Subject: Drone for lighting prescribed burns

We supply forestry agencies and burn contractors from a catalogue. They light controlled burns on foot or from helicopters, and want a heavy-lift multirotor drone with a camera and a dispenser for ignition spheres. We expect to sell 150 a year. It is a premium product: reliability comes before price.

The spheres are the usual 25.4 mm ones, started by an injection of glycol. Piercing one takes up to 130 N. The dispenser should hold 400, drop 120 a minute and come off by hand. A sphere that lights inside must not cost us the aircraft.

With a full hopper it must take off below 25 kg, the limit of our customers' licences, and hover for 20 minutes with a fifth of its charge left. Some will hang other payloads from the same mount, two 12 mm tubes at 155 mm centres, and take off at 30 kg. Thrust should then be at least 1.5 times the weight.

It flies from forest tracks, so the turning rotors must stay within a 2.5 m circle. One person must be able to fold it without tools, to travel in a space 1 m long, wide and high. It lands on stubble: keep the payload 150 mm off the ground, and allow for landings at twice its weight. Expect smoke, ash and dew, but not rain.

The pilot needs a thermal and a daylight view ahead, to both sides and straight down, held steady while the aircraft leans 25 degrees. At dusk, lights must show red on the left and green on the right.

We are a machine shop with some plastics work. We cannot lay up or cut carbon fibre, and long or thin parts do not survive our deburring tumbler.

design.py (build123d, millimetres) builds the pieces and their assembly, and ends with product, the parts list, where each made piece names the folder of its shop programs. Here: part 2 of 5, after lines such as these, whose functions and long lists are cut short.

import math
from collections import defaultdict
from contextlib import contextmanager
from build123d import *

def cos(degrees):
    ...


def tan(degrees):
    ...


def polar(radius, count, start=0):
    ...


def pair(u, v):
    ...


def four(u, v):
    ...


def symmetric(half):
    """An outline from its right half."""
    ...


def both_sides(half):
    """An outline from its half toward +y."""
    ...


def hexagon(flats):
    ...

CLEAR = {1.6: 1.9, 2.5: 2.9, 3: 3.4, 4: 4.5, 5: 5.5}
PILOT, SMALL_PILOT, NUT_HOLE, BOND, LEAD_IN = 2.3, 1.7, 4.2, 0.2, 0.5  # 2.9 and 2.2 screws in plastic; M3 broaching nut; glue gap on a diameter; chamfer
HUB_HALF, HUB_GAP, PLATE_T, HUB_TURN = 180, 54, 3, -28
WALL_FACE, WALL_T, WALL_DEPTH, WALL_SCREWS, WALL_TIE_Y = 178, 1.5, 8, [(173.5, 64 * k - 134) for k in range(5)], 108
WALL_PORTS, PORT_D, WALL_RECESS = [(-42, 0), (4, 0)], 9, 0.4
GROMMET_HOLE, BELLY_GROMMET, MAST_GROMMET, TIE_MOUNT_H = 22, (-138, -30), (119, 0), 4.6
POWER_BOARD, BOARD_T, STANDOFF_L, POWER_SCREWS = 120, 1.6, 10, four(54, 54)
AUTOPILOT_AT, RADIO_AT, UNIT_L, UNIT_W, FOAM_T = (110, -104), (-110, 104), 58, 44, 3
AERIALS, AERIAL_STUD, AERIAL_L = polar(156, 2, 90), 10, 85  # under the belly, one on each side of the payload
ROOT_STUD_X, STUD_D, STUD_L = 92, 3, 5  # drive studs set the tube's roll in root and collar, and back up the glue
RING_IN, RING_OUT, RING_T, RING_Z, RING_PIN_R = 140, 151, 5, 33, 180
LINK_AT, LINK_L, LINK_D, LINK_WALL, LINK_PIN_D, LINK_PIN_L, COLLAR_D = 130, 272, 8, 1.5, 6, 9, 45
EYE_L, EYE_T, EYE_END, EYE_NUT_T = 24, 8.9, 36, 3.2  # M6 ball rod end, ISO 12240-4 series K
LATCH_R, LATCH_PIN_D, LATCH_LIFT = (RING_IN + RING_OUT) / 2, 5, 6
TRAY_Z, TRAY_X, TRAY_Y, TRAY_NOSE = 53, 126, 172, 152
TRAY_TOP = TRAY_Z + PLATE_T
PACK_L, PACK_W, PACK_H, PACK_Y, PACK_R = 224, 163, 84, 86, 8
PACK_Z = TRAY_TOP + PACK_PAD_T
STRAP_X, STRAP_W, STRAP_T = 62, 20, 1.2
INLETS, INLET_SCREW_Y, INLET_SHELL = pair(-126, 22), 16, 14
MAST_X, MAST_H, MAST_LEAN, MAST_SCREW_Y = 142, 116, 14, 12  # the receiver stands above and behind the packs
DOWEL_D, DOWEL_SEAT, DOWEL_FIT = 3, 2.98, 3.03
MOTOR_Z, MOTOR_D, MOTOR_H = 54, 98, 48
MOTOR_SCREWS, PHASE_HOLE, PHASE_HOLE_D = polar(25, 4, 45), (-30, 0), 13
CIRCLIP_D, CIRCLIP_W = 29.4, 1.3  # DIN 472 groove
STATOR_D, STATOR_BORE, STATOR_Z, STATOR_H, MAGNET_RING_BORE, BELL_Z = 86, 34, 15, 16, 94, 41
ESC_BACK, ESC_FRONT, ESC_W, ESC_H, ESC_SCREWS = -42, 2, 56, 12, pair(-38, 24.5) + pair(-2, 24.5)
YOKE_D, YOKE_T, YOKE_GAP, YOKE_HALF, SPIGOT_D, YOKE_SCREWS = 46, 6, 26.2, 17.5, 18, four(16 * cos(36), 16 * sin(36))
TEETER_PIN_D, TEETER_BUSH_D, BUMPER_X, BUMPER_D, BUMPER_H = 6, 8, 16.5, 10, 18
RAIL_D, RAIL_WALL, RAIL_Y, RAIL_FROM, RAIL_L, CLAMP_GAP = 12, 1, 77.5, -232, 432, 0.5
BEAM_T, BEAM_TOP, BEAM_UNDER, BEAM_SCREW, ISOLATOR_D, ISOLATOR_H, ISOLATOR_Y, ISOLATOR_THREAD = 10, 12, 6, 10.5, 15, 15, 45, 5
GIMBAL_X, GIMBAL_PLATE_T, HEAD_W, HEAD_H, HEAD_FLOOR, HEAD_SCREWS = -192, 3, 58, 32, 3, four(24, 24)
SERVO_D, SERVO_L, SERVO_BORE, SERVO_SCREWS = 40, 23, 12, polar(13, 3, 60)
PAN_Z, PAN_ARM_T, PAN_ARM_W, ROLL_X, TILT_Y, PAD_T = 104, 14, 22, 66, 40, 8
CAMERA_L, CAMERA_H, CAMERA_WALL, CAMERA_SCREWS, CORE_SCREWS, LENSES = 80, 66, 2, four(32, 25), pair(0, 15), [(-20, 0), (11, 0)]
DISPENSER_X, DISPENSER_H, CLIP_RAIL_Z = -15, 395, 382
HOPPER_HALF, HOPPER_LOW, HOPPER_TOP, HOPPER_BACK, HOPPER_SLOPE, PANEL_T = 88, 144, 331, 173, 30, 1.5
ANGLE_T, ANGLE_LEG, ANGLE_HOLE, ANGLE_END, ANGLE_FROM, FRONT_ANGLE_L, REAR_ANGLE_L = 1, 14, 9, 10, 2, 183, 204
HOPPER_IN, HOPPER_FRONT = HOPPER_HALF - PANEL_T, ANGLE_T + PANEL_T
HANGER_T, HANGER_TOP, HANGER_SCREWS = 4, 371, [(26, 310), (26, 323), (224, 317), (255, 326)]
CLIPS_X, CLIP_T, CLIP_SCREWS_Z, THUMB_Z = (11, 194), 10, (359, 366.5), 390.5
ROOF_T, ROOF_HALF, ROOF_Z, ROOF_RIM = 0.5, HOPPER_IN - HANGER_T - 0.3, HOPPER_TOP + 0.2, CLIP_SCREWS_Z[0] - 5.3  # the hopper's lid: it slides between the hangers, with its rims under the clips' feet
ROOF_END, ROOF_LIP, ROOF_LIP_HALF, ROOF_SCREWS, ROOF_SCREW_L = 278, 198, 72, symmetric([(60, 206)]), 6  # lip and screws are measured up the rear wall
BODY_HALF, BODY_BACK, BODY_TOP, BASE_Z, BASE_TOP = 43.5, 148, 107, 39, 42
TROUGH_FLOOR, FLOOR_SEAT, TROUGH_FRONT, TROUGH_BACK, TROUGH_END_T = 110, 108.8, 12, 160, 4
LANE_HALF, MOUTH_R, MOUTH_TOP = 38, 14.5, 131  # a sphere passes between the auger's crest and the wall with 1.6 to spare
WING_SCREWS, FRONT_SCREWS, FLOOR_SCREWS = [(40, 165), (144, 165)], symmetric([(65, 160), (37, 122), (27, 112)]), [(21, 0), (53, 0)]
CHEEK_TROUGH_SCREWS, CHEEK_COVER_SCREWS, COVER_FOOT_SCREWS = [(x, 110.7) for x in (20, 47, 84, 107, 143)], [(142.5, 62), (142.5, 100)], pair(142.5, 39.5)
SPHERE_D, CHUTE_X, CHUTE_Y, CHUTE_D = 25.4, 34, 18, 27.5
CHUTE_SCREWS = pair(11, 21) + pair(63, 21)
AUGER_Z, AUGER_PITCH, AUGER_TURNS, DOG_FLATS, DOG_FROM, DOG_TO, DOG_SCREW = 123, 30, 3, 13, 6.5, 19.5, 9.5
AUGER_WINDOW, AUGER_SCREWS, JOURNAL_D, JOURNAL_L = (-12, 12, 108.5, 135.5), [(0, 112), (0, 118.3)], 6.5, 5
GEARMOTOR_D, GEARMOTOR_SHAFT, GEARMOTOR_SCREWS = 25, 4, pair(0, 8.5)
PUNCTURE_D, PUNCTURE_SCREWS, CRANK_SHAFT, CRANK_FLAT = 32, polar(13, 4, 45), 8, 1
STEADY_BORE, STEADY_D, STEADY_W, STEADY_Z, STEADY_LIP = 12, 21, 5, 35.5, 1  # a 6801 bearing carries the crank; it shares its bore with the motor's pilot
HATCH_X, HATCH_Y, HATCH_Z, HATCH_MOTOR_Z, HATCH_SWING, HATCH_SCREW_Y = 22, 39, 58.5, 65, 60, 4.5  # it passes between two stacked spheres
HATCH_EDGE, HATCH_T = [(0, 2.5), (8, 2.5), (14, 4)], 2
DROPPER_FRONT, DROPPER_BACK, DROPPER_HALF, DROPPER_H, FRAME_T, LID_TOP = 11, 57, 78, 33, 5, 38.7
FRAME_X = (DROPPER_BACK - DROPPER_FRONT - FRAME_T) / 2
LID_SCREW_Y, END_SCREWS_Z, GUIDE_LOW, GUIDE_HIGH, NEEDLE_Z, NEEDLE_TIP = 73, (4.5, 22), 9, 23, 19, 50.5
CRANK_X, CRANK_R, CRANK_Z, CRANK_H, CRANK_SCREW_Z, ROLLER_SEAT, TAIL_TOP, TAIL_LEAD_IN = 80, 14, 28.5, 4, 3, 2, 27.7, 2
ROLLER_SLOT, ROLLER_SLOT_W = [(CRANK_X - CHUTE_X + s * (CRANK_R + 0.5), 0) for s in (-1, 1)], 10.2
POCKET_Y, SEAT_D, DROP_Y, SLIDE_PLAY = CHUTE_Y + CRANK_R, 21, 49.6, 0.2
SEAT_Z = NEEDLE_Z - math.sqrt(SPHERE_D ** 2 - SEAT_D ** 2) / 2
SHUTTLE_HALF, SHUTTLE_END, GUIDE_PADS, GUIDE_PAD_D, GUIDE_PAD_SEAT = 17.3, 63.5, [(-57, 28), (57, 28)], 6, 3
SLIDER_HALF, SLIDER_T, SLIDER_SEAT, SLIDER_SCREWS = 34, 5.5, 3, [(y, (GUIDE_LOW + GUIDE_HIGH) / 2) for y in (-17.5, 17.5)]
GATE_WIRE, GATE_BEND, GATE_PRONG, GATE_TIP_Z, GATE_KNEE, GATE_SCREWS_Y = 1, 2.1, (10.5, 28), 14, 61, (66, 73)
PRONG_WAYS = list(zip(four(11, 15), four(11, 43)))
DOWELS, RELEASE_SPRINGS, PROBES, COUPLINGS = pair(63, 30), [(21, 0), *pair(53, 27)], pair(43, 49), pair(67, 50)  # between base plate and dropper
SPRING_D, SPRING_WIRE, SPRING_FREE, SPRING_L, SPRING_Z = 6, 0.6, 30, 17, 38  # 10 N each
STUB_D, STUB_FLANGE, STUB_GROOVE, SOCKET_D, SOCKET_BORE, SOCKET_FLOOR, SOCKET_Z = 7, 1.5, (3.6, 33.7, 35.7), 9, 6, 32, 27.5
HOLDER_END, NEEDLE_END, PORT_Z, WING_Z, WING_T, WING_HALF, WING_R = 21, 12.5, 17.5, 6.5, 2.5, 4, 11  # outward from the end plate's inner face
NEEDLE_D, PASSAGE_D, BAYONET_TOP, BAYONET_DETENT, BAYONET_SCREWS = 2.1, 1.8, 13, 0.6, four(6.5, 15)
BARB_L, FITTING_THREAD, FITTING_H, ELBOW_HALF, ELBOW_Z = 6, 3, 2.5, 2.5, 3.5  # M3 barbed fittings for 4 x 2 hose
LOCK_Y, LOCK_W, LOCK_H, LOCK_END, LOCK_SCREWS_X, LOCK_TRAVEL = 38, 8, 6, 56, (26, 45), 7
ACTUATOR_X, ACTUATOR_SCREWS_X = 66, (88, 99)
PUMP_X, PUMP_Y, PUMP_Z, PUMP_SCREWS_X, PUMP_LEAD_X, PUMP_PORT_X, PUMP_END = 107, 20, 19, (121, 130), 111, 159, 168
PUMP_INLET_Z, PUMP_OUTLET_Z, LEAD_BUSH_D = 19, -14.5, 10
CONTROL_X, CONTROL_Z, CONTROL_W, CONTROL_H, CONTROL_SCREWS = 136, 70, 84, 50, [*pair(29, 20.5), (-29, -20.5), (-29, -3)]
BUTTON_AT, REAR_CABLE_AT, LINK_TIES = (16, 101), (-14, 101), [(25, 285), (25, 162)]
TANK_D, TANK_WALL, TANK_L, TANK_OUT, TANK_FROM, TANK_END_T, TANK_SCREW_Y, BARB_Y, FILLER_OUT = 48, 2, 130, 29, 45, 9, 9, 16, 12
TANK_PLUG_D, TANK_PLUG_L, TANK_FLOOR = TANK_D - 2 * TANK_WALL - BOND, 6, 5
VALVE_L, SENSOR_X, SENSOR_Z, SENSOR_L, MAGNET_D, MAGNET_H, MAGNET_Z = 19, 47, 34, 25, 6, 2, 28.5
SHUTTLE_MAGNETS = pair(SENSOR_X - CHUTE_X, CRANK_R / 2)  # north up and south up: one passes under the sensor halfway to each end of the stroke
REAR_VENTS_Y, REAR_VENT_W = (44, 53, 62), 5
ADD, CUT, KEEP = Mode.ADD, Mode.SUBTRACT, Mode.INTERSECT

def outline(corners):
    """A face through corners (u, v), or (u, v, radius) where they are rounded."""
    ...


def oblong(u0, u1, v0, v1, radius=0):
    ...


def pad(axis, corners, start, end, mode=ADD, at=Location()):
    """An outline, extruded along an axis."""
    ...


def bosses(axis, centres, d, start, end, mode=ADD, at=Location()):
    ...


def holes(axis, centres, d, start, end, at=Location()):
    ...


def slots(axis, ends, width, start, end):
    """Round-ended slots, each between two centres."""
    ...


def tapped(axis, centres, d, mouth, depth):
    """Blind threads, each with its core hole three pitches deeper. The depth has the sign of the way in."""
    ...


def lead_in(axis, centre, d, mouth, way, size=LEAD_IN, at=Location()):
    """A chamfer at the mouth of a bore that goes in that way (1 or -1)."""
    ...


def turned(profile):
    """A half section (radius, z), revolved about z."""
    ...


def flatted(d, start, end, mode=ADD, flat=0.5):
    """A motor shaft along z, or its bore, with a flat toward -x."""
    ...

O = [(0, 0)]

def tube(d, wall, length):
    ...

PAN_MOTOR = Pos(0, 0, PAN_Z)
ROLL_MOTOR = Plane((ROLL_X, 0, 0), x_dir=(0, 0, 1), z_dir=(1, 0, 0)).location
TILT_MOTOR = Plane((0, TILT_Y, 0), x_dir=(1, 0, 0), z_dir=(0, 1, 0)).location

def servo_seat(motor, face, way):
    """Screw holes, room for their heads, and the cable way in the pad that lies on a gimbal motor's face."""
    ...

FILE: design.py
def make_gimbal_head():
    half = HEAD_W / 2
    with BuildPart() as part:
        pad("z", oblong(-half, half, -half, half, 6), 0, HEAD_H)
        fillet(part.edges().group_by(Axis.Z)[0], 4)
        pad("z", oblong(2 - half, half - 2, 2 - half, half - 2, 4), HEAD_FLOOR, HEAD_H, CUT)
        bosses("z", HEAD_SCREWS, 8, HEAD_FLOOR, HEAD_H)
        holes("z", HEAD_SCREWS, PILOT, HEAD_H - 9, HEAD_H)
        holes("z", O, SERVO_BORE + 4, 0, HEAD_FLOOR)
        holes("z", SERVO_SCREWS, CLEAR[2.5], 0, HEAD_FLOOR)
        pad("x", oblong(-18, 18, HEAD_H - 12, HEAD_H + 3, 2), half - 3, half, CUT)  # for the controller's plugs
    return part.part


def make_pan_arm():
    face, under = ROLL_X + SERVO_L, PAN_Z - PAN_ARM_T
    with BuildPart() as part:
        pad("y", [(0, PAN_Z - 4), (62, PAN_Z - 4, 16), (face + 10, 30, 20), (face + 10, 8), (face, 8), (face, 27, 12), (55, under, 9), (0, under)], -PAN_ARM_W / 2, PAN_ARM_W / 2)
        fillet(part.edges().group_by(Axis.Y)[0] + part.edges().group_by(Axis.Y)[-1], 3)
        bosses("z", O, SERVO_D, under, PAN_Z)
        bosses("x", O, SERVO_D, face, face + 10)
        servo_seat(PAN_MOTOR, 0, -1)
        servo_seat(ROLL_MOTOR, SERVO_L, 1)
    return part.part


def make_roll_yoke():
    side = TILT_Y + SERVO_L
    with BuildPart() as part:
        pad("z", [(ROLL_X, 0), (ROLL_X, side + PAD_T, 30), (0, side + PAD_T), (0, side), (ROLL_X - PAD_T, side, 28), (ROLL_X - PAD_T, 0)], -12, 12)
        bosses("x", O, SERVO_D, ROLL_X - PAD_T, ROLL_X)
        bosses("y", O, SERVO_D, side, side + PAD_T)
        servo_seat(ROLL_MOTOR, 0, -1)
        servo_seat(TILT_MOTOR, SERVO_L, 1)
    return part.part


def camera_outline(inset=0):
    return oblong(inset - CAMERA_L / 2, CAMERA_L / 2 - inset, inset - CAMERA_H / 2, CAMERA_H / 2 - inset, 14 - inset)


def make_camera_shell():
    front, rim = -CAMERA_L / 2, CAMERA_WALL - TILT_Y
    with BuildPart() as part:
        pad("y", camera_outline(), rim, TILT_Y)
        fillet(part.edges().group_by(Axis.Y)[-1], 4)
        pad("y", camera_outline(CAMERA_WALL), rim, TILT_Y - 4, CUT)
        bosses("y", CAMERA_SCREWS, 8, rim, rim + 10)
        holes("y", CAMERA_SCREWS, SMALL_PILOT, rim, rim + 10)
        bosses("x", LENSES, 30, front - 6, front)
        holes("x", LENSES, 25.3, front - 6, front - 3)
        holes("x", LENSES, 22, front - 3, front + CAMERA_WALL)
        servo_seat(TILT_MOTOR, 0, -1)
        holes("z", CORE_SCREWS, CLEAR[3], -CAMERA_H / 2, CAMERA_WALL - CAMERA_H / 2)
    return part.part


def make_camera_cover():
    with BuildPart() as part:
        pad("y", camera_outline(), -TILT_Y, CAMERA_WALL - TILT_Y)
        fillet(part.edges().group_by(Axis.Y)[0], 1.5)
        pad("y", oblong(-26, 26, -16, 16, 6), -TILT_Y - 1.5, -TILT_Y)
        for side in (1, -1):
            pad("y", oblong(-20, 20, side * (CAMERA_H / 2 - 4), side * (CAMERA_H / 2 - CAMERA_WALL - 0.3)), CAMERA_WALL - TILT_Y, CAMERA_WALL + 2 - TILT_Y)  # locating lips
        holes("y", CAMERA_SCREWS, 2.7, -TILT_Y, CAMERA_WALL - TILT_Y)
    return part.part


# Hopper. The rear wall's frame has x outward and z up its slope.
REAR = Pos(HOPPER_BACK, 0, HOPPER_LOW) * Rot(0, HOPPER_SLOPE, 0)
ANGLE_SCREW_Y = HOPPER_HALF + ANGLE_T - ANGLE_HOLE
TANK_SCREWS = [(s * TANK_SCREW_Y, v) for v in (TANK_FROM - TANK_END_T / 2, TANK_FROM + TANK_L + TANK_END_T / 2) for s in (1, -1)]


def inside_rear(z):
    """A point (x, z) just inside the sloping wall."""
    return HOPPER_BACK + (z - HOPPER_LOW) * tan(HOPPER_SLOPE) - (PANEL_T + 0.2) / cos(HOPPER_SLOPE), z


def angle_holes(length, start=0):
    return [start + ANGLE_END, start + length / 2, start + length - ANGLE_END]


FRONT_ANGLE_SIDE = [ANGLE_END, 44, FRONT_ANGLE_L - 44, FRONT_ANGLE_L - ANGLE_END]
SIDE_FRONT_NUTS = [(ANGLE_HOLE, HOPPER_LOW + ANGLE_FROM + v) for v in FRONT_ANGLE_SIDE]
SIDE_REAR_NUTS = [tuple((REAR * Pos(ANGLE_T - ANGLE_HOLE, 0, v)).position)[::2] for v in angle_holes(REAR_ANGLE_L, ANGLE_FROM)]
FRONT_NUTS = symmetric([(ANGLE_SCREW_Y, z) for z in angle_holes(FRONT_ANGLE_L, HOPPER_LOW + ANGLE_FROM)])
REAR_NUTS = symmetric([(ANGLE_SCREW_Y, v) for v in angle_holes(REAR_ANGLE_L, ANGLE_FROM)])


def make_hopper_side():
    front = HOPPER_FRONT + 0.2
    with BuildPart() as part:
        pad("y", [(front, HOPPER_LOW), inside_rear(HOPPER_LOW), (*inside_rear(HOPPER_TOP), 1), (front, HOPPER_TOP)], 0, PANEL_T)
        slots("y", [((22 + 10 * k, 183), (22 + 10 * k, 258 - 8.5 * k)) for k in range(7)], 5, 0, PANEL_T)
        holes("y", SIDE_FRONT_NUTS + SIDE_REAR_NUTS, NUT_HOLE, 0, PANEL_T)
        holes("y", HANGER_SCREWS + WING_SCREWS, CLEAR[3], 0, PANEL_T)
    return part.part


def make_hopper_front():
    half, columns = HOPPER_IN - 0.1, [s * (10 + 7 * k) for k in range(9) for s in (1, -1)]
    with BuildPart() as part:
        pad("x", symmetric([(31, BODY_TOP, 2), (45, 121, 2), (45, 131, 2), (half, HOPPER_LOW), (half, HOPPER_TOP)]), 0, PANEL_T)
        slots("x", [((y, 170 + 0.75 * abs(y)), (y, 232 + 0.75 * abs(y))) for y in columns], 4, 0, PANEL_T)  # upper chevron
        slots("x", [((y, min(131 + 0.85 * abs(y), 172)), (y, 148 + 0.9 * abs(y))) for y in columns], 4, 0, PANEL_T)  # lower chevron
        slots("x", [((s * 47, 155), (s * 57, 158)) for s in (1, -1)], 4, 0, PANEL_T)
        holes("x", FRONT_NUTS, NUT_HOLE, 0, PANEL_T)
        holes("x", FRONT_SCREWS + AUGER_SCREWS, CLEAR[3], 0, PANEL_T)
    return part.part


def make_hopper_rear():
    half = HOPPER_IN - 0.1
    with BuildPart() as part:
        pad("x", oblong(-half, half, 0.2, 215), -PANEL_T, 0)
        slots("x", [((s * y, v + shift), (s * y, v + shift + 36)) for s in (1, -1) for y, shift in zip(REAR_VENTS_Y, (0, 12, 0)) for v in (28, 82, 136)], REAR_VENT_W, -PANEL_T, 0)
        holes("x", REAR_NUTS + ROOF_SCREWS, NUT_HOLE, -PANEL_T, 0)
        holes("x", TANK_SCREWS, CLEAR[3], -PANEL_T, 0)
    return part.part


def make_hopper_lid():
    """Folded sheet. Its rims stand up under the rail clips, and its lip lies on the rear wall."""
    top = ROOF_Z + ROOF_T
    tip = [tuple((REAR * Pos(u, 0, ROOF_LIP)).position)[::2] for u in (0, ROOF_T)]
    inner, outer = (HOPPER_BACK + (z - HOPPER_LOW) * tan(HOPPER_SLOPE) + u / cos(HOPPER_SLOPE) for z, u in ((ROOF_Z, 0), (top, ROOF_T)))
    with BuildPart() as part:
        pad("x", symmetric([(ROOF_HALF, ROOF_Z, 2 * ROOF_T), (ROOF_HALF, ROOF_RIM), (ROOF_HALF - ROOF_T, ROOF_RIM), (ROOF_HALF - ROOF_T, top, ROOF_T)]), ANGLE_T, ROOF_END)
        pad("y", [(205, ROOF_RIM), (ROOF_END, top + 8), (ROOF_END + 9, ROOF_RIM + 9)], -HOPPER_HALF, HOPPER_HALF, CUT)  # the rims fall away behind the clips
        pad("y", [(ROOF_END - 10, ROOF_Z), (inner, ROOF_Z, ROOF_T), *tip, (outer, top, 2 * ROOF_T), (ROOF_END - 10, top)], -ROOF_LIP_HALF, ROOF_LIP_HALF)
        holes("x", ROOF_SCREWS, CLEAR[3], 0, ROOF_T, REAR)
    return part.part


def angle_slots(length):
    """Two slots between each pair of screws: from and to, along the angle."""
    step = (length / 2 - ANGLE_END - 8) / 2
    return [(hole + 8 + k * step, hole + (k + 1) * step) for hole in angle_holes(length)[:2] for k in (0, 1)]


def corner_angle(length, side_holes):
    with BuildPart() as part:
        pad("z", [(0, 0, 2 * ANGLE_T), (ANGLE_LEG, 0), (ANGLE_LEG, ANGLE_T), (ANGLE_T, ANGLE_T, ANGLE_T), (ANGLE_T, ANGLE_LEG), (0, ANGLE_LEG)], 0, length)
        for leg, heights in (("x", angle_holes(length)), ("y", side_holes)):
            holes(leg, [(ANGLE_HOLE, z) for z in heights], CLEAR[3], 0, ANGLE_T)
        slots("x", [((ANGLE_HOLE, a), (ANGLE_HOLE, b)) for a, b in angle_slots(length)], 4, 0, ANGLE_T)
    return part.part


def make_front_angle():
    return corner_angle(FRONT_ANGLE_L, FRONT_ANGLE_SIDE)


def make_rear_angle():
    return corner_angle(REAR_ANGLE_L, angle_holes(REAR_ANGLE_L))


def make_hanger():
    under = HANGER_TOP - 16
    with BuildPart() as part:
        pad("y", [(19, 304, 3), (33, 304, 3), (33, under, 4), (182, under, 4), (220, 310, 3), (238, 310, 3), (250, 321.5, 4), (270, 321.5, 2), (275, HOPPER_TOP, 1),
                  (236, HOPPER_TOP, 4), (201, HANGER_TOP, 3), (5, HANGER_TOP, 1), (5, 334, 2), (19, 334, 2)], 0, HANGER_T)
        slots("y", [((x, under + 8), (x + 24, under + 8)) for x in (36, 73, 110, 147)] + [((203, 351), (218, 333))], 6, 0, HANGER_T)
        holes("y", HANGER_SCREWS, 3, 0, HANGER_T)
        holes("y", [(x, z) for x in CLIPS_X for z in CLIP_SCREWS_Z], 3.2, 0, HANGER_T)
    return part.part


CLIP_HALF = 10


def make_rail_clip():
    """About the rail's axis; the hanger lies toward +y. The fork snaps over a 12 mm rail."""
    face, seat, top, foot = HOPPER_IN - HANGER_T - RAIL_Y, HANGER_TOP - CLIP_RAIL_Z, DISPENSER_H - CLIP_RAIL_Z, CLIP_SCREWS_Z[0] - CLIP_RAIL_Z - 5
    with BuildPart() as part:
        pad("x", [(face, foot), (face, seat), (CLIP_HALF, seat, 2), (CLIP_HALF, top, 1), (7, top), (5.7, top - 2), (5.7, 0), (-5.7, 0), (-5.7, top - 2), (-7, top),
                  (-CLIP_HALF, top, 1), (-CLIP_HALF, -6, 5), (-4, seat - 4, 5), (-4, foot, 2)], -CLIP_T / 2, CLIP_T / 2)
        holes("x", O, RAIL_D, -CLIP_T, CLIP_T)
        holes("y", [(0, z - CLIP_RAIL_Z) for z in CLIP_SCREWS_Z], PILOT, face, -CLIP_HALF)
        slots("x", [((0, 0), (0, seat))], 1.5, -CLIP_T, CLIP_T)  # lets the prongs spring
        holes("y", [(0, THUMB_Z - CLIP_RAIL_Z)], CLEAR[3], -CLIP_HALF, CLIP_HALF)
        holes("y", [(0, THUMB_Z - CLIP_RAIL_Z)], 4, -CLIP_HALF, 4 - CLIP_HALF)
    return part.part


def make_trough():
    wing, inner, nose = 173, TROUGH_BACK - TROUGH_END_T, CHUTE_X - MOUTH_R
    mouth = [(TROUGH_FRONT, AUGER_WINDOW[1], 0), (nose, AUGER_WINDOW[1], 1), (nose, 27.4, MOUTH_R), (45, LANE_HALF + 1, 0), (TROUGH_FRONT, LANE_HALF + 1, 0)]
    with BuildPart() as part:
        pad("x", symmetric([(BODY_HALF, BODY_TOP), (BODY_HALF, HOPPER_LOW - 1), (HOPPER_IN, wing - 2), (HOPPER_IN, wing), (BODY_HALF - 1.5, HOPPER_LOW)]), HOPPER_FRONT, 200)
        pad("y", [(0, BODY_TOP), (TROUGH_BACK, BODY_TOP), (TROUGH_BACK, 139), inside_rear(139), inside_rear(wing), (0, wing)], -HOPPER_HALF, HOPPER_HALF, KEEP)
        pad("x", symmetric([(LANE_HALF, TROUGH_FLOOR, 12), (LANE_HALF, HOPPER_LOW - 3, 2), (BODY_HALF - 1.5, HOPPER_LOW + 1)]), TROUGH_FRONT, inner, CUT)
        for side in (1, -1):
            pad("z", [(x, side * y, r) for x, y, r in mouth], TROUGH_FLOOR - 1, MOUTH_TOP)  # stops the row's first sphere over its chute
            bosses("y", WING_SCREWS, 7, side * (HOPPER_IN - 14), side * HOPPER_IN)
            holes("y", WING_SCREWS, PILOT, side * (HOPPER_IN - 10), side * HOPPER_IN)
            for first, second in ((14, 82), (86, 152)):
                pad("y", oblong(first, second, 115, 139, 2), side * (LANE_HALF + 2), side * BODY_HALF, CUT)
            holes("y", CHEEK_TROUGH_SCREWS, PILOT, side * (BODY_HALF - 9), side * BODY_HALF)
        holes("z", pair(CHUTE_X, CHUTE_Y), CHUTE_D, BODY_TOP, AUGER_Z)
        holes("z", FLOOR_SCREWS, CLEAR[3], BODY_TOP, FLOOR_SEAT)
        holes("z", FLOOR_SCREWS, 6.2, FLOOR_SEAT, TROUGH_FLOOR)
        pad("x", oblong(*AUGER_WINDOW, 2), 0, TROUGH_FRONT + 1.5, CUT)
        bosses("x", [FRONT_SCREWS[0], FRONT_SCREWS[-1]], 7, HOPPER_FRONT, TROUGH_FRONT)
        holes("x", FRONT_SCREWS, PILOT, 0, TROUGH_FRONT - 0.9)
        holes("x", [(0, AUGER_Z)], 7.4, inner, TROUGH_BACK)
        holes("x", [(y, AUGER_Z) for _, y in GEARMOTOR_SCREWS], CLEAR[3], inner, TROUGH_BACK)
    return part.part


def make_auger_dog():
    with BuildPart() as part:
        pad("z", hexagon(DOG_FLATS), DOG_FROM, DOG_TO)
        holes("z", O, GEARMOTOR_SHAFT, DOG_FROM, DOG_TO)
        lead_in("z", (0, 0), GEARMOTOR_SHAFT, DOG_FROM, 1)
        holes("x", [(0, DOG_SCREW)], 3, -DOG_FLATS / 2, 0)
    return part.part


def make_auger():
    """Along z from its motor's face. A round section, off centre, winds about the axis to the right hand."""
    hub, flight, end, journal = DOG_TO + 3.5, AUGER_PITCH * AUGER_TURNS, TROUGH_BACK - TROUGH_FRONT - JOURNAL_L - 0.5, JOURNAL_D / 2 - 0.25
    with BuildPart() as part:
        turned([(0, DOG_SCREW + 3), (10, DOG_SCREW + 3), (10, hub + 1, 0.8), (0, hub + 1)])
        turned([(0, hub + flight - 1), (4.5, hub + flight - 1), (4.5, end), (journal, end), (journal, end + JOURNAL_L - 1), (journal - LEAD_IN, end + JOURNAL_L - 0.5), (0, end + JOURNAL_L - 0.5)])
        for k in range(2 * AUGER_TURNS):
            section = Face(Wire.make_circle(6.5)).moved(Rot(0, 0, 180 * k) * Pos(4.5, 0, hub + k * AUGER_PITCH / 2))
            add(Solid.extrude_linear_with_rotation(section, (0, 0, hub + k * AUGER_PITCH / 2), (0, 0, AUGER_PITCH / 2), 180))
        pad("z", hexagon(DOG_FLATS + 0.5), DOG_SCREW, DOG_TO, CUT)
    return part.part


def make_auger_bearing():
    left, right, low, high = AUGER_WINDOW
    with BuildPart() as part:
        pad("x", oblong(left + 0.3, right - 0.3, low + 0.3, high - 0.3, 2), HOPPER_FRONT, TROUGH_FRONT + 1)
        bosses("x", [(0, AUGER_Z)], 12, HOPPER_FRONT, TROUGH_FRONT + JOURNAL_L)
        holes("x", [(0, AUGER_Z)], JOURNAL_D, TROUGH_FRONT, TROUGH_FRONT + JOURNAL_L)
        holes("x", AUGER_SCREWS, PILOT, HOPPER_FRONT, TROUGH_FRONT - 1)
    return part.part


def make_chute_housing():
    front, back, core, bulge = 16, 58, LOCK_Y - LOCK_W / 2 - 0.4, 48
    floor = HATCH_MOTOR_Z - 2
    with BuildPart() as part:
        pad("x", symmetric([(bulge, floor, 1), (bulge, 94, 8), (core, BODY_TOP)]), front - 3, back - 8)
        chamfer(part.faces().sort_by(Axis.X)[0].edges().filter_by(lambda e: floor + 0.1 < e.center().Z < BODY_TOP - 0.1), 0.8)
        pad("z", [(front, -22), (front, 22), (front - 4, 29), (front - 4, -29)], floor, BODY_TOP, CUT)  # between the two motor bulges
        pad("z", oblong(front, back, -core, core, 3), BASE_TOP, BODY_TOP)
        pad("y", [(10.5, BASE_TOP), (10.5, BASE_TOP + 2), (front, BASE_TOP + 14), (front, BASE_TOP)], -30, 30)  # skirt
        for side in (1, -1):
            pad("z", oblong(7, 67, side * 16.5, side * 25.5, 4), BASE_TOP, BASE_TOP + 3)  # feet
            pad("z", oblong(37, 45, side * (HATCH_Y + HATCH_EDGE[-1][1]), side * bulge), HATCH_Z - 1, floor + 1)  # stops the open hatch
        pad("z", oblong(back - 7, back - 3, -LOCK_Y - 4, LOCK_Y + 4), BASE_TOP + LOCK_H + 0.4, BASE_TOP + LOCK_H + 3.5)  # keeps the locks down
        holes("z", pair(CHUTE_X, CHUTE_Y), CHUTE_D, BASE_TOP, BODY_TOP)
        with BuildSketch(Plane.XY.offset(BODY_TOP)):  # hollow round the chutes
            add(outline(oblong(front + 1.5, back - 1.5, -27, 27, 2)))
            for centres, d in ((pair(CHUTE_X, CHUTE_Y), CHUTE_D + 3), (FLOOR_SCREWS, 8)):
                with Locations(*centres):
                    Circle(d / 2, mode=CUT)
        extrude(amount=floor - BODY_TOP, mode=CUT)
        slots("z", [((SENSOR_X, 0), (back, 0))], 11, BASE_TOP, 84)  # the shuttle's sensor and its lead
        for side in (1, -1):
            y = side * HATCH_Y
            swept = [(u, -side * v) for u, v in (*HATCH_EDGE, (30, 4), (30, -8), (24, -21), (14, -27))]  # the shut hatch stops on this slot's edge
            pad("z", swept, HATCH_Z - 0.7, HATCH_Z + HATCH_T + 0.7, CUT, Pos(HATCH_X, y) * Rot(0, 0, -side * HATCH_SWING))
            pad("z", oblong(HATCH_X - 5.3, back, y - 6.3, y + 6.3), HATCH_MOTOR_Z, HATCH_MOTOR_Z + 29, CUT)
            slots("z", [((HATCH_X, y), (back, y))], 4.4, floor, HATCH_MOTOR_Z)
            holes("z", [(HATCH_X, y - HATCH_SCREW_Y), (HATCH_X, y + HATCH_SCREW_Y)], CLEAR[1.6], floor, HATCH_MOTOR_Z)
            holes("z", [(HATCH_X, side * (HATCH_Y - HATCH_SCREW_Y))], 4, BASE_TOP, floor)  # for the screw and its driver
        holes("z", CHUTE_SCREWS, CLEAR[3], BASE_TOP, BASE_TOP + 3)
        holes("z", CHUTE_SCREWS, 6.6, BASE_TOP + 3, floor)  # scallops in the skirt
        holes("z", RELEASE_SPRINGS, SPRING_D + 0.8, BASE_TOP, SPRING_Z + SPRING_L - 2)
        holes("z", RELEASE_SPRINGS, SPRING_D + BOND, BASE_TOP, SPRING_Z + SPRING_L)  # the closed end coil is bonded in
        holes("z", FLOOR_SCREWS, PILOT, BODY_TOP - 9, BODY_TOP)
    return part.part


def make_hatch():
    with BuildPart() as part:
        pad("z", [*((u, -v) for u, v in HATCH_EDGE), (28, -4, 3.9), (28, 4, 3.9), *reversed(HATCH_EDGE)], 0, HATCH_T)
        chamfer(part.edges().group_by(Axis.Z)[-1].filter_by(lambda e: e.center().X > 1), 1.2)  # lifts the upper sphere
        bosses("z", O, 5.6, -4.5, HATCH_T)
        flatted(3 + BOND, -3, HATCH_T, CUT)
    return part.part


def cheek():
    pad("y", [(HOPPER_FRONT + 0.2, BODY_TOP + 0.3), (51, BODY_TOP + 0.3, 2), (51, 60, 2), (62, 54, 2), (62, BASE_TOP, 2), (BODY_BACK, BASE_TOP, 2), (BODY_BACK, 102, 6),
              (*inside_rear(HOPPER_LOW - 1.5), 1), (HOPPER_FRONT + 0.2, HOPPER_LOW - 1.5)], 0, PANEL_T)
    holes("y", CHEEK_TROUGH_SCREWS + CHEEK_COVER_SCREWS, CLEAR[3], 0, PANEL_T)


def make_left_cheek():
    with BuildPart() as part:
        cheek()
    return part.part


def make_right_cheek():
    with BuildPart() as part:
        cheek()
        pad("y", oblong(CONTROL_X - 10, CONTROL_X + 1.5, CONTROL_Z - 5, CONTROL_Z + 26, 2), 0, PANEL_T, CUT)  # one window for the battery and USB sockets
        pad("y", oblong(84, 112, 86, 102, 2), 0, PANEL_T, CUT)
    return part.part


def make_rear_cover():
    inner = BODY_BACK - 2
    with BuildPart() as part:
        pad("z", [(CONTROL_X + 2, -BODY_HALF), (BODY_BACK, -BODY_HALF, 1), (BODY_BACK, BODY_HALF, 1), (CONTROL_X + 2, BODY_HALF),
                  (CONTROL_X + 2, BODY_HALF - 10), (inner, BODY_HALF - 10, 2), (inner, 10 - BODY_HALF, 2), (CONTROL_X + 2, 10 - BODY_HALF)], BASE_TOP, BODY_TOP)
        board = [(-u, CONTROL_Z + v) for u, v in CONTROL_SCREWS]
        bosses("x", board, 5.5, CONTROL_X, inner)
        holes("x", board, SMALL_PILOT, CONTROL_X, CONTROL_X + 7)
        for side in (1, -1):
            holes("y", CHEEK_COVER_SCREWS, PILOT, side * BODY_HALF, side * (BODY_HALF - 9))
        holes("z", COVER_FOOT_SCREWS, PILOT, BASE_TOP, BASE_TOP + 8)
        holes("x", [BUTTON_AT, REAR_CABLE_AT], 8, inner, BODY_BACK)
        slots("x", [((-18, z), (18, z)) for z in (62, 69, 76)], 2.5, inner, BODY_BACK)
    return part.part


def make_control_board():
    with BuildPart() as part:
        with BuildSketch():
            Rectangle(CONTROL_W, CONTROL_H)
        extrude(amount=BOARD_T)
        holes("z", CONTROL_SCREWS, 2.7, 0, BOARD_T)
    return part.part


def make_base_plate():
    with BuildPart() as part:
        pad("z", both_sides([(BODY_BACK, BODY_HALF, 1), (74, BODY_HALF, 2), (74, 57, 6), (39, 57, 4), (32, BODY_HALF, 2), (13, BODY_HALF, 2), (5, 34, 2), (5, 17, 2), (10, 13, 2)]), BASE_Z, BASE_TOP)
        holes("z", pair(CHUTE_X, CHUTE_Y), CHUTE_D, BASE_Z, BASE_TOP)
        slots("z", [((x - LOCK_TRAVEL + 0.15, y), (x - 0.15, y)) for x in LOCK_SCREWS_X for y in (LOCK_Y, -LOCK_Y)], 4.5, BASE_Z, BASE_TOP)
        holes("z", [(CRANK_X, 0)], STEADY_D, BASE_Z, BASE_TOP)
        holes("z", [(CRANK_X + x, y) for x, y in PUNCTURE_SCREWS], 3.2, BASE_Z, BASE_TOP)
        holes("z", [(SENSOR_X, 0)], 5.2, BASE_Z, BASE_TOP)
        holes("z", pair(PUMP_LEAD_X, PUMP_Y), LEAD_BUSH_D, BASE_Z, BASE_TOP)
        holes("z", COVER_FOOT_SCREWS + [p for x in PUMP_SCREWS_X for p in pair(x, PUMP_Y)]
              + [p for x in ACTUATOR_SCREWS_X for p in pair(x, LOCK_Y)], CLEAR[3], BASE_Z, BASE_TOP)
        holes("z", CHUTE_SCREWS + PROBES, 3, BASE_Z, BASE_TOP)
        holes("z", DOWELS, 3.2, BASE_Z, BASE_TOP)
        holes("z", RELEASE_SPRINGS, SPRING_D + 1.2, BASE_Z, BASE_TOP)
        holes("z", COUPLINGS, STUB_D, BASE_Z, BASE_TOP)
    return part.part


def make_release_lock():
    with BuildPart() as part:
        pad("y", [(10, 0), (LOCK_END, 0), (LOCK_END, LOCK_H), (13, LOCK_H), (13, LOCK_H + 5), (10, LOCK_H + 5)], -LOCK_W / 2, LOCK_W / 2)  # with a finger tab
        holes("z", [(x, 0) for x in LOCK_SCREWS_X], 3, 0, LOCK_H)
        tapped("x", [(0, LOCK_H / 2)], 3, LOCK_END, -5.5)
    return part.part


def make_crank():
    shoulder = STEADY_Z - CRANK_Z
    with BuildPart() as part:
        pad("z", [(-8, -8.5, 7), (CRANK_R + 5, -5, 4.5), (CRANK_R + 5, 5, 4.5), (-8, 8.5, 7)], 0, CRANK_H)
        bosses("z", O, 14.5, CRANK_H, shoulder)
        bosses("z", O, STEADY_BORE - 0.01, shoulder, shoulder + STEADY_W)
        bosses("z", [(CRANK_R, 0)], 5, -ROLLER_SEAT, 0)
        flatted(CRANK_SHAFT + 0.03, 0, shoulder + STEADY_W, CUT, CRANK_FLAT)
        holes("z", [(CRANK_R, 0)], 3, -ROLLER_SEAT, CRANK_H)
        holes("x", [(0, CRANK_SCREW_Z)], 3, -8, 0)
    return part.part


def make_crank_housing():
    lip, seat, rim = STEADY_Z - STEADY_LIP, STEADY_D / 2 - 0.005, PUNCTURE_D / 2 + 0.5
    with BuildPart() as part:
        turned([(seat - 1.2, lip), (rim, lip), (rim, BASE_Z), (seat + 0.3, BASE_Z), (seat, BASE_Z - 0.3), (seat, STEADY_Z), (seat - 1.2, STEADY_Z)])
        holes("z", PUNCTURE_SCREWS, 3.2, lip, BASE_Z)
    return part.part


# Dropper
def make_dropper_lid():
    web = BASE_TOP - 6
    with BuildPart() as part:
        pad("z", both_sides([(DROPPER_FRONT, DROPPER_HALF, 3), (DROPPER_BACK, DROPPER_HALF, 3), (DROPPER_BACK, 58, 3.2), (75, 58, 7), (75, 42, 7), (67, 25, 3), (DROPPER_BACK, 25, 3.2)]), DROPPER_H, LID_TOP)
        holes("z", pair(CHUTE_X, CHUTE_Y), CHUTE_D, DROPPER_H, LID_TOP)
        ways = [((x - LOCK_TRAVEL, y), (x, y)) for x in LOCK_SCREWS_X for y in (LOCK_Y, -LOCK_Y)]
        slots("z", ways, 4.6, web, LID_TOP)  # teardrop holes
        holes("z", [way[0] for way in ways], 8.6, web, LID_TOP)
        slots("z", ways, 9, DROPPER_H, web)
        holes("z", [(CHUTE_X + x, y) for x, y in four(FRAME_X, LID_SCREW_Y)], CLEAR[2.5], DROPPER_H, LID_TOP)
        holes("z", DOWELS, DOWEL_SEAT, DROPPER_H, LID_TOP)  # they take the crank's thrust into the base plate
        holes("z", [(SENSOR_X, 0)], 10, DROPPER_H, LID_TOP)
        holes("z", [p for y in GATE_SCREWS_Y for p in pair(CHUTE_X, y)], 3, DROPPER_H, LID_TOP)
        holes("z", PROBES, 4, DROPPER_H, LID_TOP)
        holes("z", COUPLINGS, SOCKET_D, DROPPER_H, LID_TOP)
        holes("z", RELEASE_SPRINGS, SPRING_D + 0.8, SPRING_Z, LID_TOP)
    return part.part


def make_dropper_side():
    half = FRAME_T / 2
    with BuildPart() as part:
        pad("x", oblong(-DROPPER_HALF, DROPPER_HALF, 0, DROPPER_H), -half, half)
        pad("x", symmetric([(10, GUIDE_LOW - 3, 2.6), (10, GUIDE_LOW), (48, GUIDE_LOW), (48, GUIDE_LOW - 4, 2.6), (67, GUIDE_LOW - 4, 2.6), (67, GUIDE_HIGH, 2.6),
                            (10, GUIDE_HIGH), (10, GUIDE_HIGH + 6, 2.6)]), -half, half, CUT)  # the shuttle's guide
        tapped("z", pair(0, LID_SCREW_Y), 2.5, DROPPER_H, -5.5)
        for side in (1, -1):
            tapped("y", [(0, z) for z in END_SCREWS_Z], 2.5, side * DROPPER_HALF, -side * 6)
    return part.part


def make_dropper_end():
    half = FRAME_X + FRAME_T / 2
    with BuildPart() as part:
        pad("y", symmetric([(half, 0, 1), (half, 8), (half - 2, 10.5, 3.2), (half - 2, 16, 3.2), (half, 18.5), (half, 25.5), (half - 2, 28, 3.2), (half - 2, 32, 3.2),
                            (half, 34.5), (half, LID_TOP, 1)]), 0, FRAME_T)
        holes("y", [(0, NEEDLE_Z)], 10, 0, FRAME_T)
        holes("y", [(x, NEEDLE_Z + z) for x, z in BAYONET_SCREWS], 2.5, 0, FRAME_T)
        holes("y", [(x, z) for x in (FRAME_X, -FRAME_X) for z in END_SCREWS_Z], CLEAR[2.5], 0, FRAME_T)
    return part.part

def make_shuttle():
    """About the chutes' line. A sphere rides on two level rails, through the gate and on to the needle. On the return, needle
    or gate holds it back until the rails end under it, and two fingers strip it off above the opening."""
    half, end, r = SHUTTLE_HALF, SHUTTLE_END, SPHERE_D / 2 + 0.7
    low, high, tail = GUIDE_LOW + SLIDE_PLAY, GUIDE_HIGH - SLIDE_PLAY, CRANK_X - CHUTE_X
    with BuildPart() as part:
        pad("z", oblong(-half, half, -end, end, 3), low, DROPPER_H - 0.3)
        pad("z", both_sides([(tail + 24, 11, 6), (40, 11, 8), (25, 30, 3), (half, 30, 4.2), (half, 40), (0, 40)]), low, high)
        pad("z", oblong(tail - 17, tail + 23, -8.7, 8.7, 2), high, TAIL_TOP)  # brings the load close to the crank's bearing
        holes("z", pair(0, DROP_Y), 2 * r, low, DROPPER_H)
        for side in (1, -1):
            back = side * (POCKET_Y - SPHERE_D / 2)
            pad("z", [(-r, side * DROP_Y), (-r, back, r), (r, back, r), (r, side * DROP_Y)], SEAT_Z, DROPPER_H, CUT)
            slots("z", [((0, side * POCKET_Y), (0, side * DROP_Y))], SEAT_D, low, SEAT_Z)
            pad("z", oblong(-7, 7, side * (end - 8), side * end), low, DROPPER_H, CUT)
            holes("x", GUIDE_PADS, GUIDE_PAD_D, side * (half - GUIDE_PAD_SEAT), side * half)
        slots("z", PRONG_WAYS, 6.6, SEAT_Z, DROPPER_H)
        slots("z", [ROLLER_SLOT], ROLLER_SLOT_W, low, TAIL_TOP)
        with BuildSketch(Plane.XY.offset(TAIL_TOP)):  # lets the crank's rollers find their slot as the dropper goes on
            SlotCenterPoint((tail, 0), ROLLER_SLOT[1], ROLLER_SLOT_W + 2 * TAIL_LEAD_IN)
        extrude(amount=-TAIL_LEAD_IN, taper=45, mode=CUT)
        pad("z", oblong(-14, 9, -9, 9, 5), low, DROPPER_H - 3, CUT)
        holes("z", SHUTTLE_MAGNETS, MAGNET_D + 0.2, MAGNET_Z, DROPPER_H)
        tapped("z", SHUTTLE_MAGNETS, 2, MAGNET_Z, -5)
        holes("x", SLIDER_SCREWS, 3, -half, -12)
    return part.part


def make_shuttle_slider():
    """It runs in the front guide."""
    face, middle = -SHUTTLE_HALF - SLIDER_T, (GUIDE_LOW + GUIDE_HIGH) / 2
    with BuildPart() as part:
        pad("x", oblong(-SLIDER_HALF, SLIDER_HALF, GUIDE_LOW + SLIDE_PLAY, GUIDE_HIGH - SLIDE_PLAY, 3), face, -SHUTTLE_HALF)
        pad("x", oblong(-8, 8, middle - 4, middle + 4, 2.6), face, -SHUTTLE_HALF, CUT)
        holes("x", SLIDER_SCREWS, CLEAR[3], face, -SHUTTLE_HALF)
        holes("x", SLIDER_SCREWS, 6.5, face, -SHUTTLE_HALF - SLIDER_SEAT)
    return part.part


def make_guide_pad():
    """The crank pushes beside the needles' line, and these take the couple."""
    r, top = GUIDE_PAD_D / 2 + 0.04, FRAME_X - FRAME_T / 2 - SLIDE_PLAY - SHUTTLE_HALF
    with BuildPart() as part:
        turned([(0, -GUIDE_PAD_SEAT), (r - LEAD_IN, -GUIDE_PAD_SEAT), (r, LEAD_IN - GUIDE_PAD_SEAT), (r, top), (0, top)])
    return part.part


def make_sphere_gate():
    """A hairpin under the lid. The shuttle pushes a sphere between its prongs, which close behind it with 1 N each."""
    z, eye = DROPPER_H - GATE_WIRE / 2, GATE_SCREWS_Y[-1]
    with BuildPart() as part:
        with BuildLine() as path:
            FilletPolyline((*GATE_PRONG, GATE_TIP_Z), (*GATE_PRONG, z), (GATE_BEND, GATE_KNEE, z), (GATE_BEND, eye, z), radius=GATE_BEND)
            mirror(about=Plane.YZ)
            ThreePointArc((GATE_BEND, eye, z), (0, eye + GATE_BEND, z), (-GATE_BEND, eye, z))
        with BuildSketch(Plane((*GATE_PRONG, GATE_TIP_Z))):
            Circle(GATE_WIRE / 2)
        sweep(path=path.wire())
    return part.part


def make_needle_holder():
    """Along z, outward from the end plate's inner face. It is pushed in and turned a quarter, until its wings drop into their seats."""
    neck, grip = WING_Z + WING_T, 15
    with BuildPart() as part:
        pad("x", symmetric([(WING_R, WING_Z), (WING_R, neck), (6, neck, 1.6), (6, grip, 1.6), (15, grip, 1), (15, HOLDER_END, 2)]), -WING_HALF, WING_HALF)
        slots("x", [((s * 5.5, 18), (s * 12, 18)) for s in (1, -1)], 3.2, -WING_HALF, WING_HALF)
        bosses("z", O, 15, WING_Z, neck)
        bosses("z", O, 9.8, 0, WING_Z)
        tapped("x", [(0, PORT_Z)], 3, WING_HALF, -FITTING_THREAD - 1)
        holes("z", O, NEEDLE_D + BOND, 0, NEEDLE_END)  # the needle stands on this shoulder
        holes("z", O, PASSAGE_D, NEEDLE_END, PORT_Z - 0.7)
    return part.part


def make_bayonet_catch():
    """In the holder's frame. A wing comes in from -x, over the detent and against the stop."""
    seat, stop, reach = WING_Z + WING_T, WING_HALF + 0.3, WING_R + 1.2
    with BuildPart() as part:
        pad("z", oblong(-10, 10, 8, 18.5, 2), FRAME_T, BAYONET_TOP)
        pad("y", [(-10, FRAME_T), (-10, seat + 0.5), (-stop - 2, seat - BAYONET_DETENT), (-stop, seat - BAYONET_DETENT), (-stop, seat), (stop, seat), (stop, FRAME_T)], 0, reach, CUT)
        holes("z", BAYONET_SCREWS[:2], CLEAR[2.5], FRAME_T, BAYONET_TOP)
    return part.part


def make_hose_stub():
    """The fixed half of a breakaway coupling. It points the way the dropper falls, and the locks hold it shut."""
    seat, nose, top, tip, (groove, low, high) = STUB_D / 2 + 0.02, SOCKET_BORE / 2 - 0.2, BASE_TOP + STUB_FLANGE, SOCKET_FLOOR + 0.5, STUB_GROOVE
    with BuildPart() as part:
        turned([(0.75, tip), (nose - LEAD_IN, tip), (nose, tip + LEAD_IN), (nose, low), (groove / 2, low), (groove / 2, high), (nose, high), (nose, BASE_Z), (seat - LEAD_IN, BASE_Z),
                (seat, BASE_Z + LEAD_IN), (seat, BASE_TOP), (4.5, BASE_TOP), (4.5, top), (0.75, top)])
        tapped("z", O, 3, top, -FITTING_THREAD - 1)
    return part.part


def make_hose_socket():
    seat, bore, top = SOCKET_D / 2 + 0.02, SOCKET_BORE / 2, LID_TOP - 0.2
    with BuildPart() as part:
        turned([(1.5, SOCKET_Z), (5.5, SOCKET_Z), (5.5, DROPPER_H), (seat, DROPPER_H), (seat, top - 0.3), (seat - 0.3, top), (bore + 0.6, top), (bore, top - 1.5),
                (bore, SOCKET_FLOOR), (1.5, SOCKET_FLOOR)])
    return part.part


def make_release_spring():
    return tube(SPRING_D, SPRING_WIRE, SPRING_L)


# Reservoir: along z; the hopper's wall lies toward -x
def make_reservoir_tube():
    return tube(TANK_D, TANK_WALL, TANK_L)


def reservoir_end(way):
    """An end with its foot; it stands out that way from the tube's end at z = 0."""
    with BuildSketch() as plan:
        Circle(TANK_D / 2 + 0.5)
        add(outline(oblong(-TANK_OUT, 0, -14, 14, 2)))
        fillet([v for v in plan.vertices() if 3 - TANK_OUT < v.X < 0], 4.2)
    end = extrude(plan.sketch, way * TANK_END_T)
    chamfer(end.edges().group_by(Axis.Z)[min(0, -way)], 2 * LEAD_IN)
    turned([(r, way * z) for r, z in [(0, 0), (TANK_PLUG_D / 2, 0), (TANK_PLUG_D / 2, LEAD_IN - TANK_PLUG_L), (TANK_PLUG_D / 2 - LEAD_IN, -TANK_PLUG_L), (0, -TANK_PLUG_L)]])
    holes("z", O, TANK_PLUG_D - 5, -way * TANK_PLUG_L, way * (TANK_END_T - TANK_FLOOR))
    holes("x", symmetric([(TANK_SCREW_Y, way * TANK_END_T / 2)]), PILOT, -TANK_OUT, 8.7 - TANK_OUT)


def make_reservoir_bottom():
    with BuildPart() as part:
        reservoir_end(-1)
        holes("z", pair(0, BARB_Y), 5, -TANK_END_T, 0)
    return part.part


def make_reservoir_top():
    with BuildPart() as part:
        reservoir_end(1)
        bosses("z", [(FILLER_OUT, 0)], 18, TANK_END_T, TANK_END_T + 10)
        holes("z", [(FILLER_OUT, 0)], 13, 0, TANK_END_T + 10)
        lead_in("z", (FILLER_OUT, 0), 13, TANK_END_T + 10, -1)
    return part.part


# Standard parts
def make_screw(d, length, head_d, head_h, key, dome=0.3):
    with BuildPart() as part:
        turned([(0, -length), (d / 2, -length), (d / 2, 0), (head_d / 2, 0), (head_d / 2, head_h, dome), (0, head_h)])
        pad("z", polar(key / 2 / cos(30), 6), head_h * 0.45, head_h, CUT)
    return part.part


def make_cap_screw(d, length):
    return make_screw(d, length, *{1.6: (3, 1.6, 1.5), 2: (3.8, 2, 1.5), 2.5: (4.5, 2.5, 2), 3: (5.5, 3, 2.5), 4: (7, 4, 3)}[d])


def make_button_screw(d, length):
    return make_screw(d, length, *{2.5: (4.7, 1.4, 1.5, 1.2), 3: (5.7, 1.65, 2, 1.4), 4: (7.6, 2.2, 2.5, 1.9), 5: (9.5, 2.75, 3, 2.4)}[d])


def make_tapping_screw(d, length):
    return make_screw(d, length, *{2.2: (4.2, 1.8, 1.5, 0.7), 2.9: (5.5, 2.4, 2, 1)}[d])


def make_set_screw():
    with BuildPart() as part:
        bosses("z", O, 3, -5, 0)
        pad("z", polar(0.87, 6), -1.5, 0, CUT)
    return part.part


def make_shoulder_screw(d, length, thread, thread_l, head_d, head_h):
    with BuildPart() as part:
        r = d / 2 - 0.02
        turned([(0, -length - thread_l), (thread / 2, -length - thread_l), (thread / 2, -length), (r, -length), (r, 0), (head_d / 2, 0), (head_d / 2, head_h, 0.5), (0, head_h)])
        pad("z", polar(d / 4 / cos(30), 6), 0.8, head_h, CUT)
    return part.part


def make_thumb_screw(length):
    with BuildPart() as part:
        turned([(0, -length), (1.5, -length), (1.5, 0), (3, 0), (3, 2), (5, 2), (5, 6, 0.5), (0, 6)])
        holes("z", polar(5.2, 12), 1.2, 2, 6)
    return part.part


def make_lock_nut(d, flats, height):
    with BuildPart() as part:
        pad("z", polar(flats / 2 / cos(30), 6), 0, 0.75 * height)
        bosses("z", O, flats - 0.6, 0, height)
        holes("z", O, d, 0, height)
    return part.part


def make_thin_nut(d, flats, height):
    with BuildPart() as part:
        pad("z", hexagon(flats), 0, height)
        holes("z", O, d, 0, height)
    return part.part


def make_ring(bore, d, height, z=0):
    """A washer, an insert, or one ring of a bearing."""
    with BuildPart() as part:
        turned(oblong(bore / 2, d / 2, z, z + height))
    return part.part


def make_bearing_inner(bore, race, d, width):
    with BuildPart() as part:
        add(make_ring(bore, race, width))
        add(make_ring(race - 1.2, d, 1, width / 2 - 0.5), mode=CUT)  # raceway
    return part.part


def make_bearing_outer(race, d, width):
    with BuildPart() as part:
        add(make_ring(race + 0.4, d, width))
        add(make_ring(race - 1.1, d, 0.94, width / 2 - 0.47))  # the row of balls, as a ridge
    return part.part


def make_circlip():
    with BuildPart() as part:
        bosses("z", O, CIRCLIP_D, -1.2, 0)
        holes("z", [(0.6, 0)], 24.8, -1.2, 0)
        bosses("z", pair(11.5, 5), 4, -1.2, 0)
        holes("z", pair(11.5, 5), 2, -1.2, 0)
        pad("z", oblong(8, 16, -3.2, 3.2), -1.2, 0, CUT)
    return part.part


def make_broaching_nut():
    with BuildPart() as part:
        turned([(1.5, -1.5), (NUT_HOLE / 2 + 0.02, -1.5), (NUT_HOLE / 2 + 0.02, 0), (2.8, 0), (2.8, 1.5), (1.5, 1.5)])  # the shank's knurl cuts in to 4.7
    return part.part


def make_standoff():
    with BuildPart() as part:
        pad("z", polar(3.17, 6), 0, STANDOFF_L)
        holes("z", O, 3, 0, STANDOFF_L)
    return part.part


def make_dowel(d, length):
    with BuildPart() as part:
        bosses("z", O, d, 0, length)
        chamfer(part.edges().filter_by(GeomType.CIRCLE), d / 10)
    return part.part


def make_drive_stud():
    r = STUD_D / 2 + 0.02  # over the ridges of its grooves
    with BuildPart() as part:
        turned([(0, -STUD_L), (r - 0.4, -STUD_L), (r, 0.8 - STUD_L), (r, 0), (2.6, 0), (2.6, 1.8, 1.6), (0, 1.8)])
    return part.part


def make_link_eye():
    """The ball is drawn as one with its housing"""
    with BuildPart() as part:
        turned([(0, -EYE_T / 2), (4.45, -EYE_T / 2), (5.4, -3.4), (9, -3.4, 1.5), (9, 3.4, 1.5), (5.4, 3.4), (4.45, EYE_T / 2), (0, EYE_T / 2)])
        bosses("x", O, 6, 5, EYE_END)
        holes("z", O, LINK_PIN_D, -EYE_T / 2, EYE_T / 2)
    return part.part


def make_flanged_bush(bore, d, length, flange):
    with BuildPart() as part:
        turned([(bore / 2, -length), (d / 2 - 0.3, -length), (d / 2 + 0.02, 0.5 - length), (d / 2 + 0.02, 0), (flange / 2, 0), (flange / 2, 1), (bore / 2, 1)])
    return part.part


def make_o_ring():
    with BuildPart() as part:
        Torus(2.5, 0.75)
    return part.part


def make_grommet():
    r = GROMMET_HOLE / 2
    with BuildPart() as part:
        turned([(r - 2, -1.5, 1), (r + 2.5, -1.5, 1), (r + 2.5, 0), (r, 0), (r, PLATE_T), (r + 2.5, PLATE_T), (r + 2.5, PLATE_T + 1.5, 1), (r - 2, PLATE_T + 1.5, 1)])
    return part.part


def make_port_plug():
    r, wall = PORT_D / 2, WALL_T - WALL_RECESS
    with BuildPart() as part:
        turned([(0, -wall - 2), (r - 0.5, -wall - 2), (r + 0.6, -wall), (r, -wall), (r, 0), (r + 1.5, 0), (r + 1.5, 1.5, 1), (0, 1.5)])
    return part.part


def make_tie_mount():
    with BuildPart() as part:
        pad("z", oblong(-9.5, 9.5, -9.5, 9.5, 2), 0, 1.5)
        pad("z", oblong(-5, 5, -3, 3, 1), 1.5, TIE_MOUNT_H)
        pad("y", oblong(-2.5, 2.5, 1.5, 3.3), -3, 3, CUT)
    return part.part


def make_isolator():
    r = ISOLATOR_D / 2
    with BuildPart() as part:
        turned([(0, 0), (r, 0), (r, 2), (r - 2, ISOLATOR_H / 2, 4), (r, ISOLATOR_H - 2), (r, ISOLATOR_H), (0, ISOLATOR_H)])
        holes("z", O, 4, 0, ISOLATOR_THREAD)
        holes("z", O, 4, ISOLATOR_H - ISOLATOR_THREAD, ISOLATOR_H)
    return part.part


def make_bumper():
    with BuildPart() as part:
        turned([(0, -YOKE_T), (2, -YOKE_T), (2, 0), (BUMPER_D / 2, 0), (BUMPER_D / 2, BUMPER_H, 3), (0, BUMPER_H)])
    return part.part


# Bought units
def make_latch_body():
    with BuildPart() as part:
        pad("z", polar(7.5, 6), 0, 5)
        bosses("z", O, 10, -14, 0)
        holes("z", O, LATCH_PIN_D + 0.06, -14, 5)
        holes("z", O, 7.2, -11, LATCH_LIFT - 9)
    return part.part


def make_latch_pin():
    r, tip = LATCH_PIN_D / 2, RING_Z + 0.5 - TRAY_TOP
    with BuildPart() as part:
        turned([(0, tip), (r - LEAD_IN, tip), (r, tip + LEAD_IN), (r, -11), (3.5, -11), (3.5, -9), (r, -9), (r, 5.2), (6, 5.2), (5, 13, 2), (10, 16, 1), (10, 21, 3), (0, 21)])
    return part.part


def make_flight_pack():
    with BuildPart() as part:
        Box(PACK_L, PACK_W, PACK_H, align=(Align.CENTER, Align.CENTER, Align.MIN))
        fillet(part.edges(), PACK_R)
        for side in (1, -1):
            pad("y", oblong(-44, 44, 18, PACK_H - 18, 5), side * (PACK_W / 2 - 0.8), side * PACK_W, CUT)
        pad("x", oblong(-13, 13, 55, 69, 5), -PACK_L / 2 - 5, 0)  # the leads' boot
    return part.part


def make_pack_strap():
    edge, low, high = PACK_Y + PACK_W / 2, TRAY_Z, PACK_Z + PACK_H
    with BuildPart() as part:
        pad("x", symmetric([(edge + STRAP_T, low - STRAP_T, STRAP_T), (edge + STRAP_T, high + STRAP_T, PACK_R + STRAP_T)]), -STRAP_W / 2, STRAP_W / 2)
        pad("z", oblong(-STRAP_W / 2 - 3, STRAP_W / 2 + 3, -135, -110, 3), high, high + 5)  # buckle
        pad("x", symmetric([(edge, low), (edge, high, PACK_R)]), -STRAP_W, STRAP_W, CUT)
    return part.part


def make_pack_socket():
    with BuildPart() as part:
        pad("z", oblong(-8, 8, -20.5, 20.5, 4), -3, 0)
        pad("z", oblong(-7, 7, -11.5, 11.5, 2.5), 0, 12)
        pad("z", oblong(-8, 8, -11, 11, 1.5), -INLET_SHELL, -3)  # the leads are moulded into this shell
        holes("z", pair(0, INLET_SCREW_Y), 3, -3, 0)
    return part.part


def make_aerial():
    r = AERIAL_STUD / 2
    with BuildPart() as part:
        turned([(0, -AERIAL_STUD), (r, -AERIAL_STUD), (r, 0), (9, 0), (9, 6, 1.5), (5.5, 12, 4), (4.5, AERIAL_L, 4), (0, AERIAL_L)])
    return part.part


def make_autopilot():
    with BuildPart() as part:
        pad("z", oblong(-UNIT_L / 2, UNIT_L / 2, -UNIT_W / 2, UNIT_W / 2, 3), 0, 14)
        pad("z", oblong(-19, 19, -19, 19, 3), 14, 34)
    return part.part


def make_radio():
    with BuildPart() as part:
        pad("z", oblong(-UNIT_L / 2, UNIT_L / 2, -UNIT_W / 2, UNIT_W / 2, 3), 0, 16)
        slots("z", [((-22, y), (22, y)) for y in range(-15, 16, 6)], 3, 13, 16)
    return part.part


def make_receiver():
    with BuildPart() as part:
        turned([(0, 0), (27, 0, 1), (27, 15, 9), (0, 15)])
        holes("z", pair(0, MAST_SCREW_Y), 3, 0, 6)
    return part.part


def make_motor_drive():
    with BuildPart() as part:
        pad("z", oblong(ESC_BACK, ESC_FRONT, -ESC_W / 2, ESC_W / 2, 2), 0, ESC_H)
        slots("z", [((ESC_BACK + 6, y), (ESC_FRONT - 6, y)) for y in range(-15, 16, 6)], 2.5, ESC_H - 1.5, ESC_H)
        holes("z", ESC_SCREWS, 3, 0, 6)
    return part.part


def make_motor_stator():
    with BuildPart() as part:
        bosses("z", O, 54, STATOR_Z, STATOR_Z + STATOR_H)
        with Locations((0, 0, STATOR_Z + STATOR_H / 2)):
            with PolarLocations(34, 24):
                Box(16, 4, STATOR_H)  # teeth
                Box(11, 6.6, STATOR_H + 8)  # windings
            with PolarLocations(STATOR_D / 2 - 1.2, 24):
                Box(2, 9, STATOR_H)  # pole shoes
        holes("z", O, STATOR_BORE, 0, MOTOR_H)
        bosses("z", [PHASE_HOLE], PHASE_HOLE_D - 1, 1, STATOR_Z)  # the leads' sleeve
    return part.part


def make_magnet_ring():
    with BuildPart() as part:
        turned(oblong(MAGNET_RING_BORE / 2, MOTOR_D / 2, STATOR_Z - 3, BELL_Z))
        with Locations((0, 0, STATOR_Z + STATOR_H / 2)):
            with PolarLocations(STATOR_D / 2 + 2.5, 28):
                Box(4, 8, STATOR_H)
    return part.part
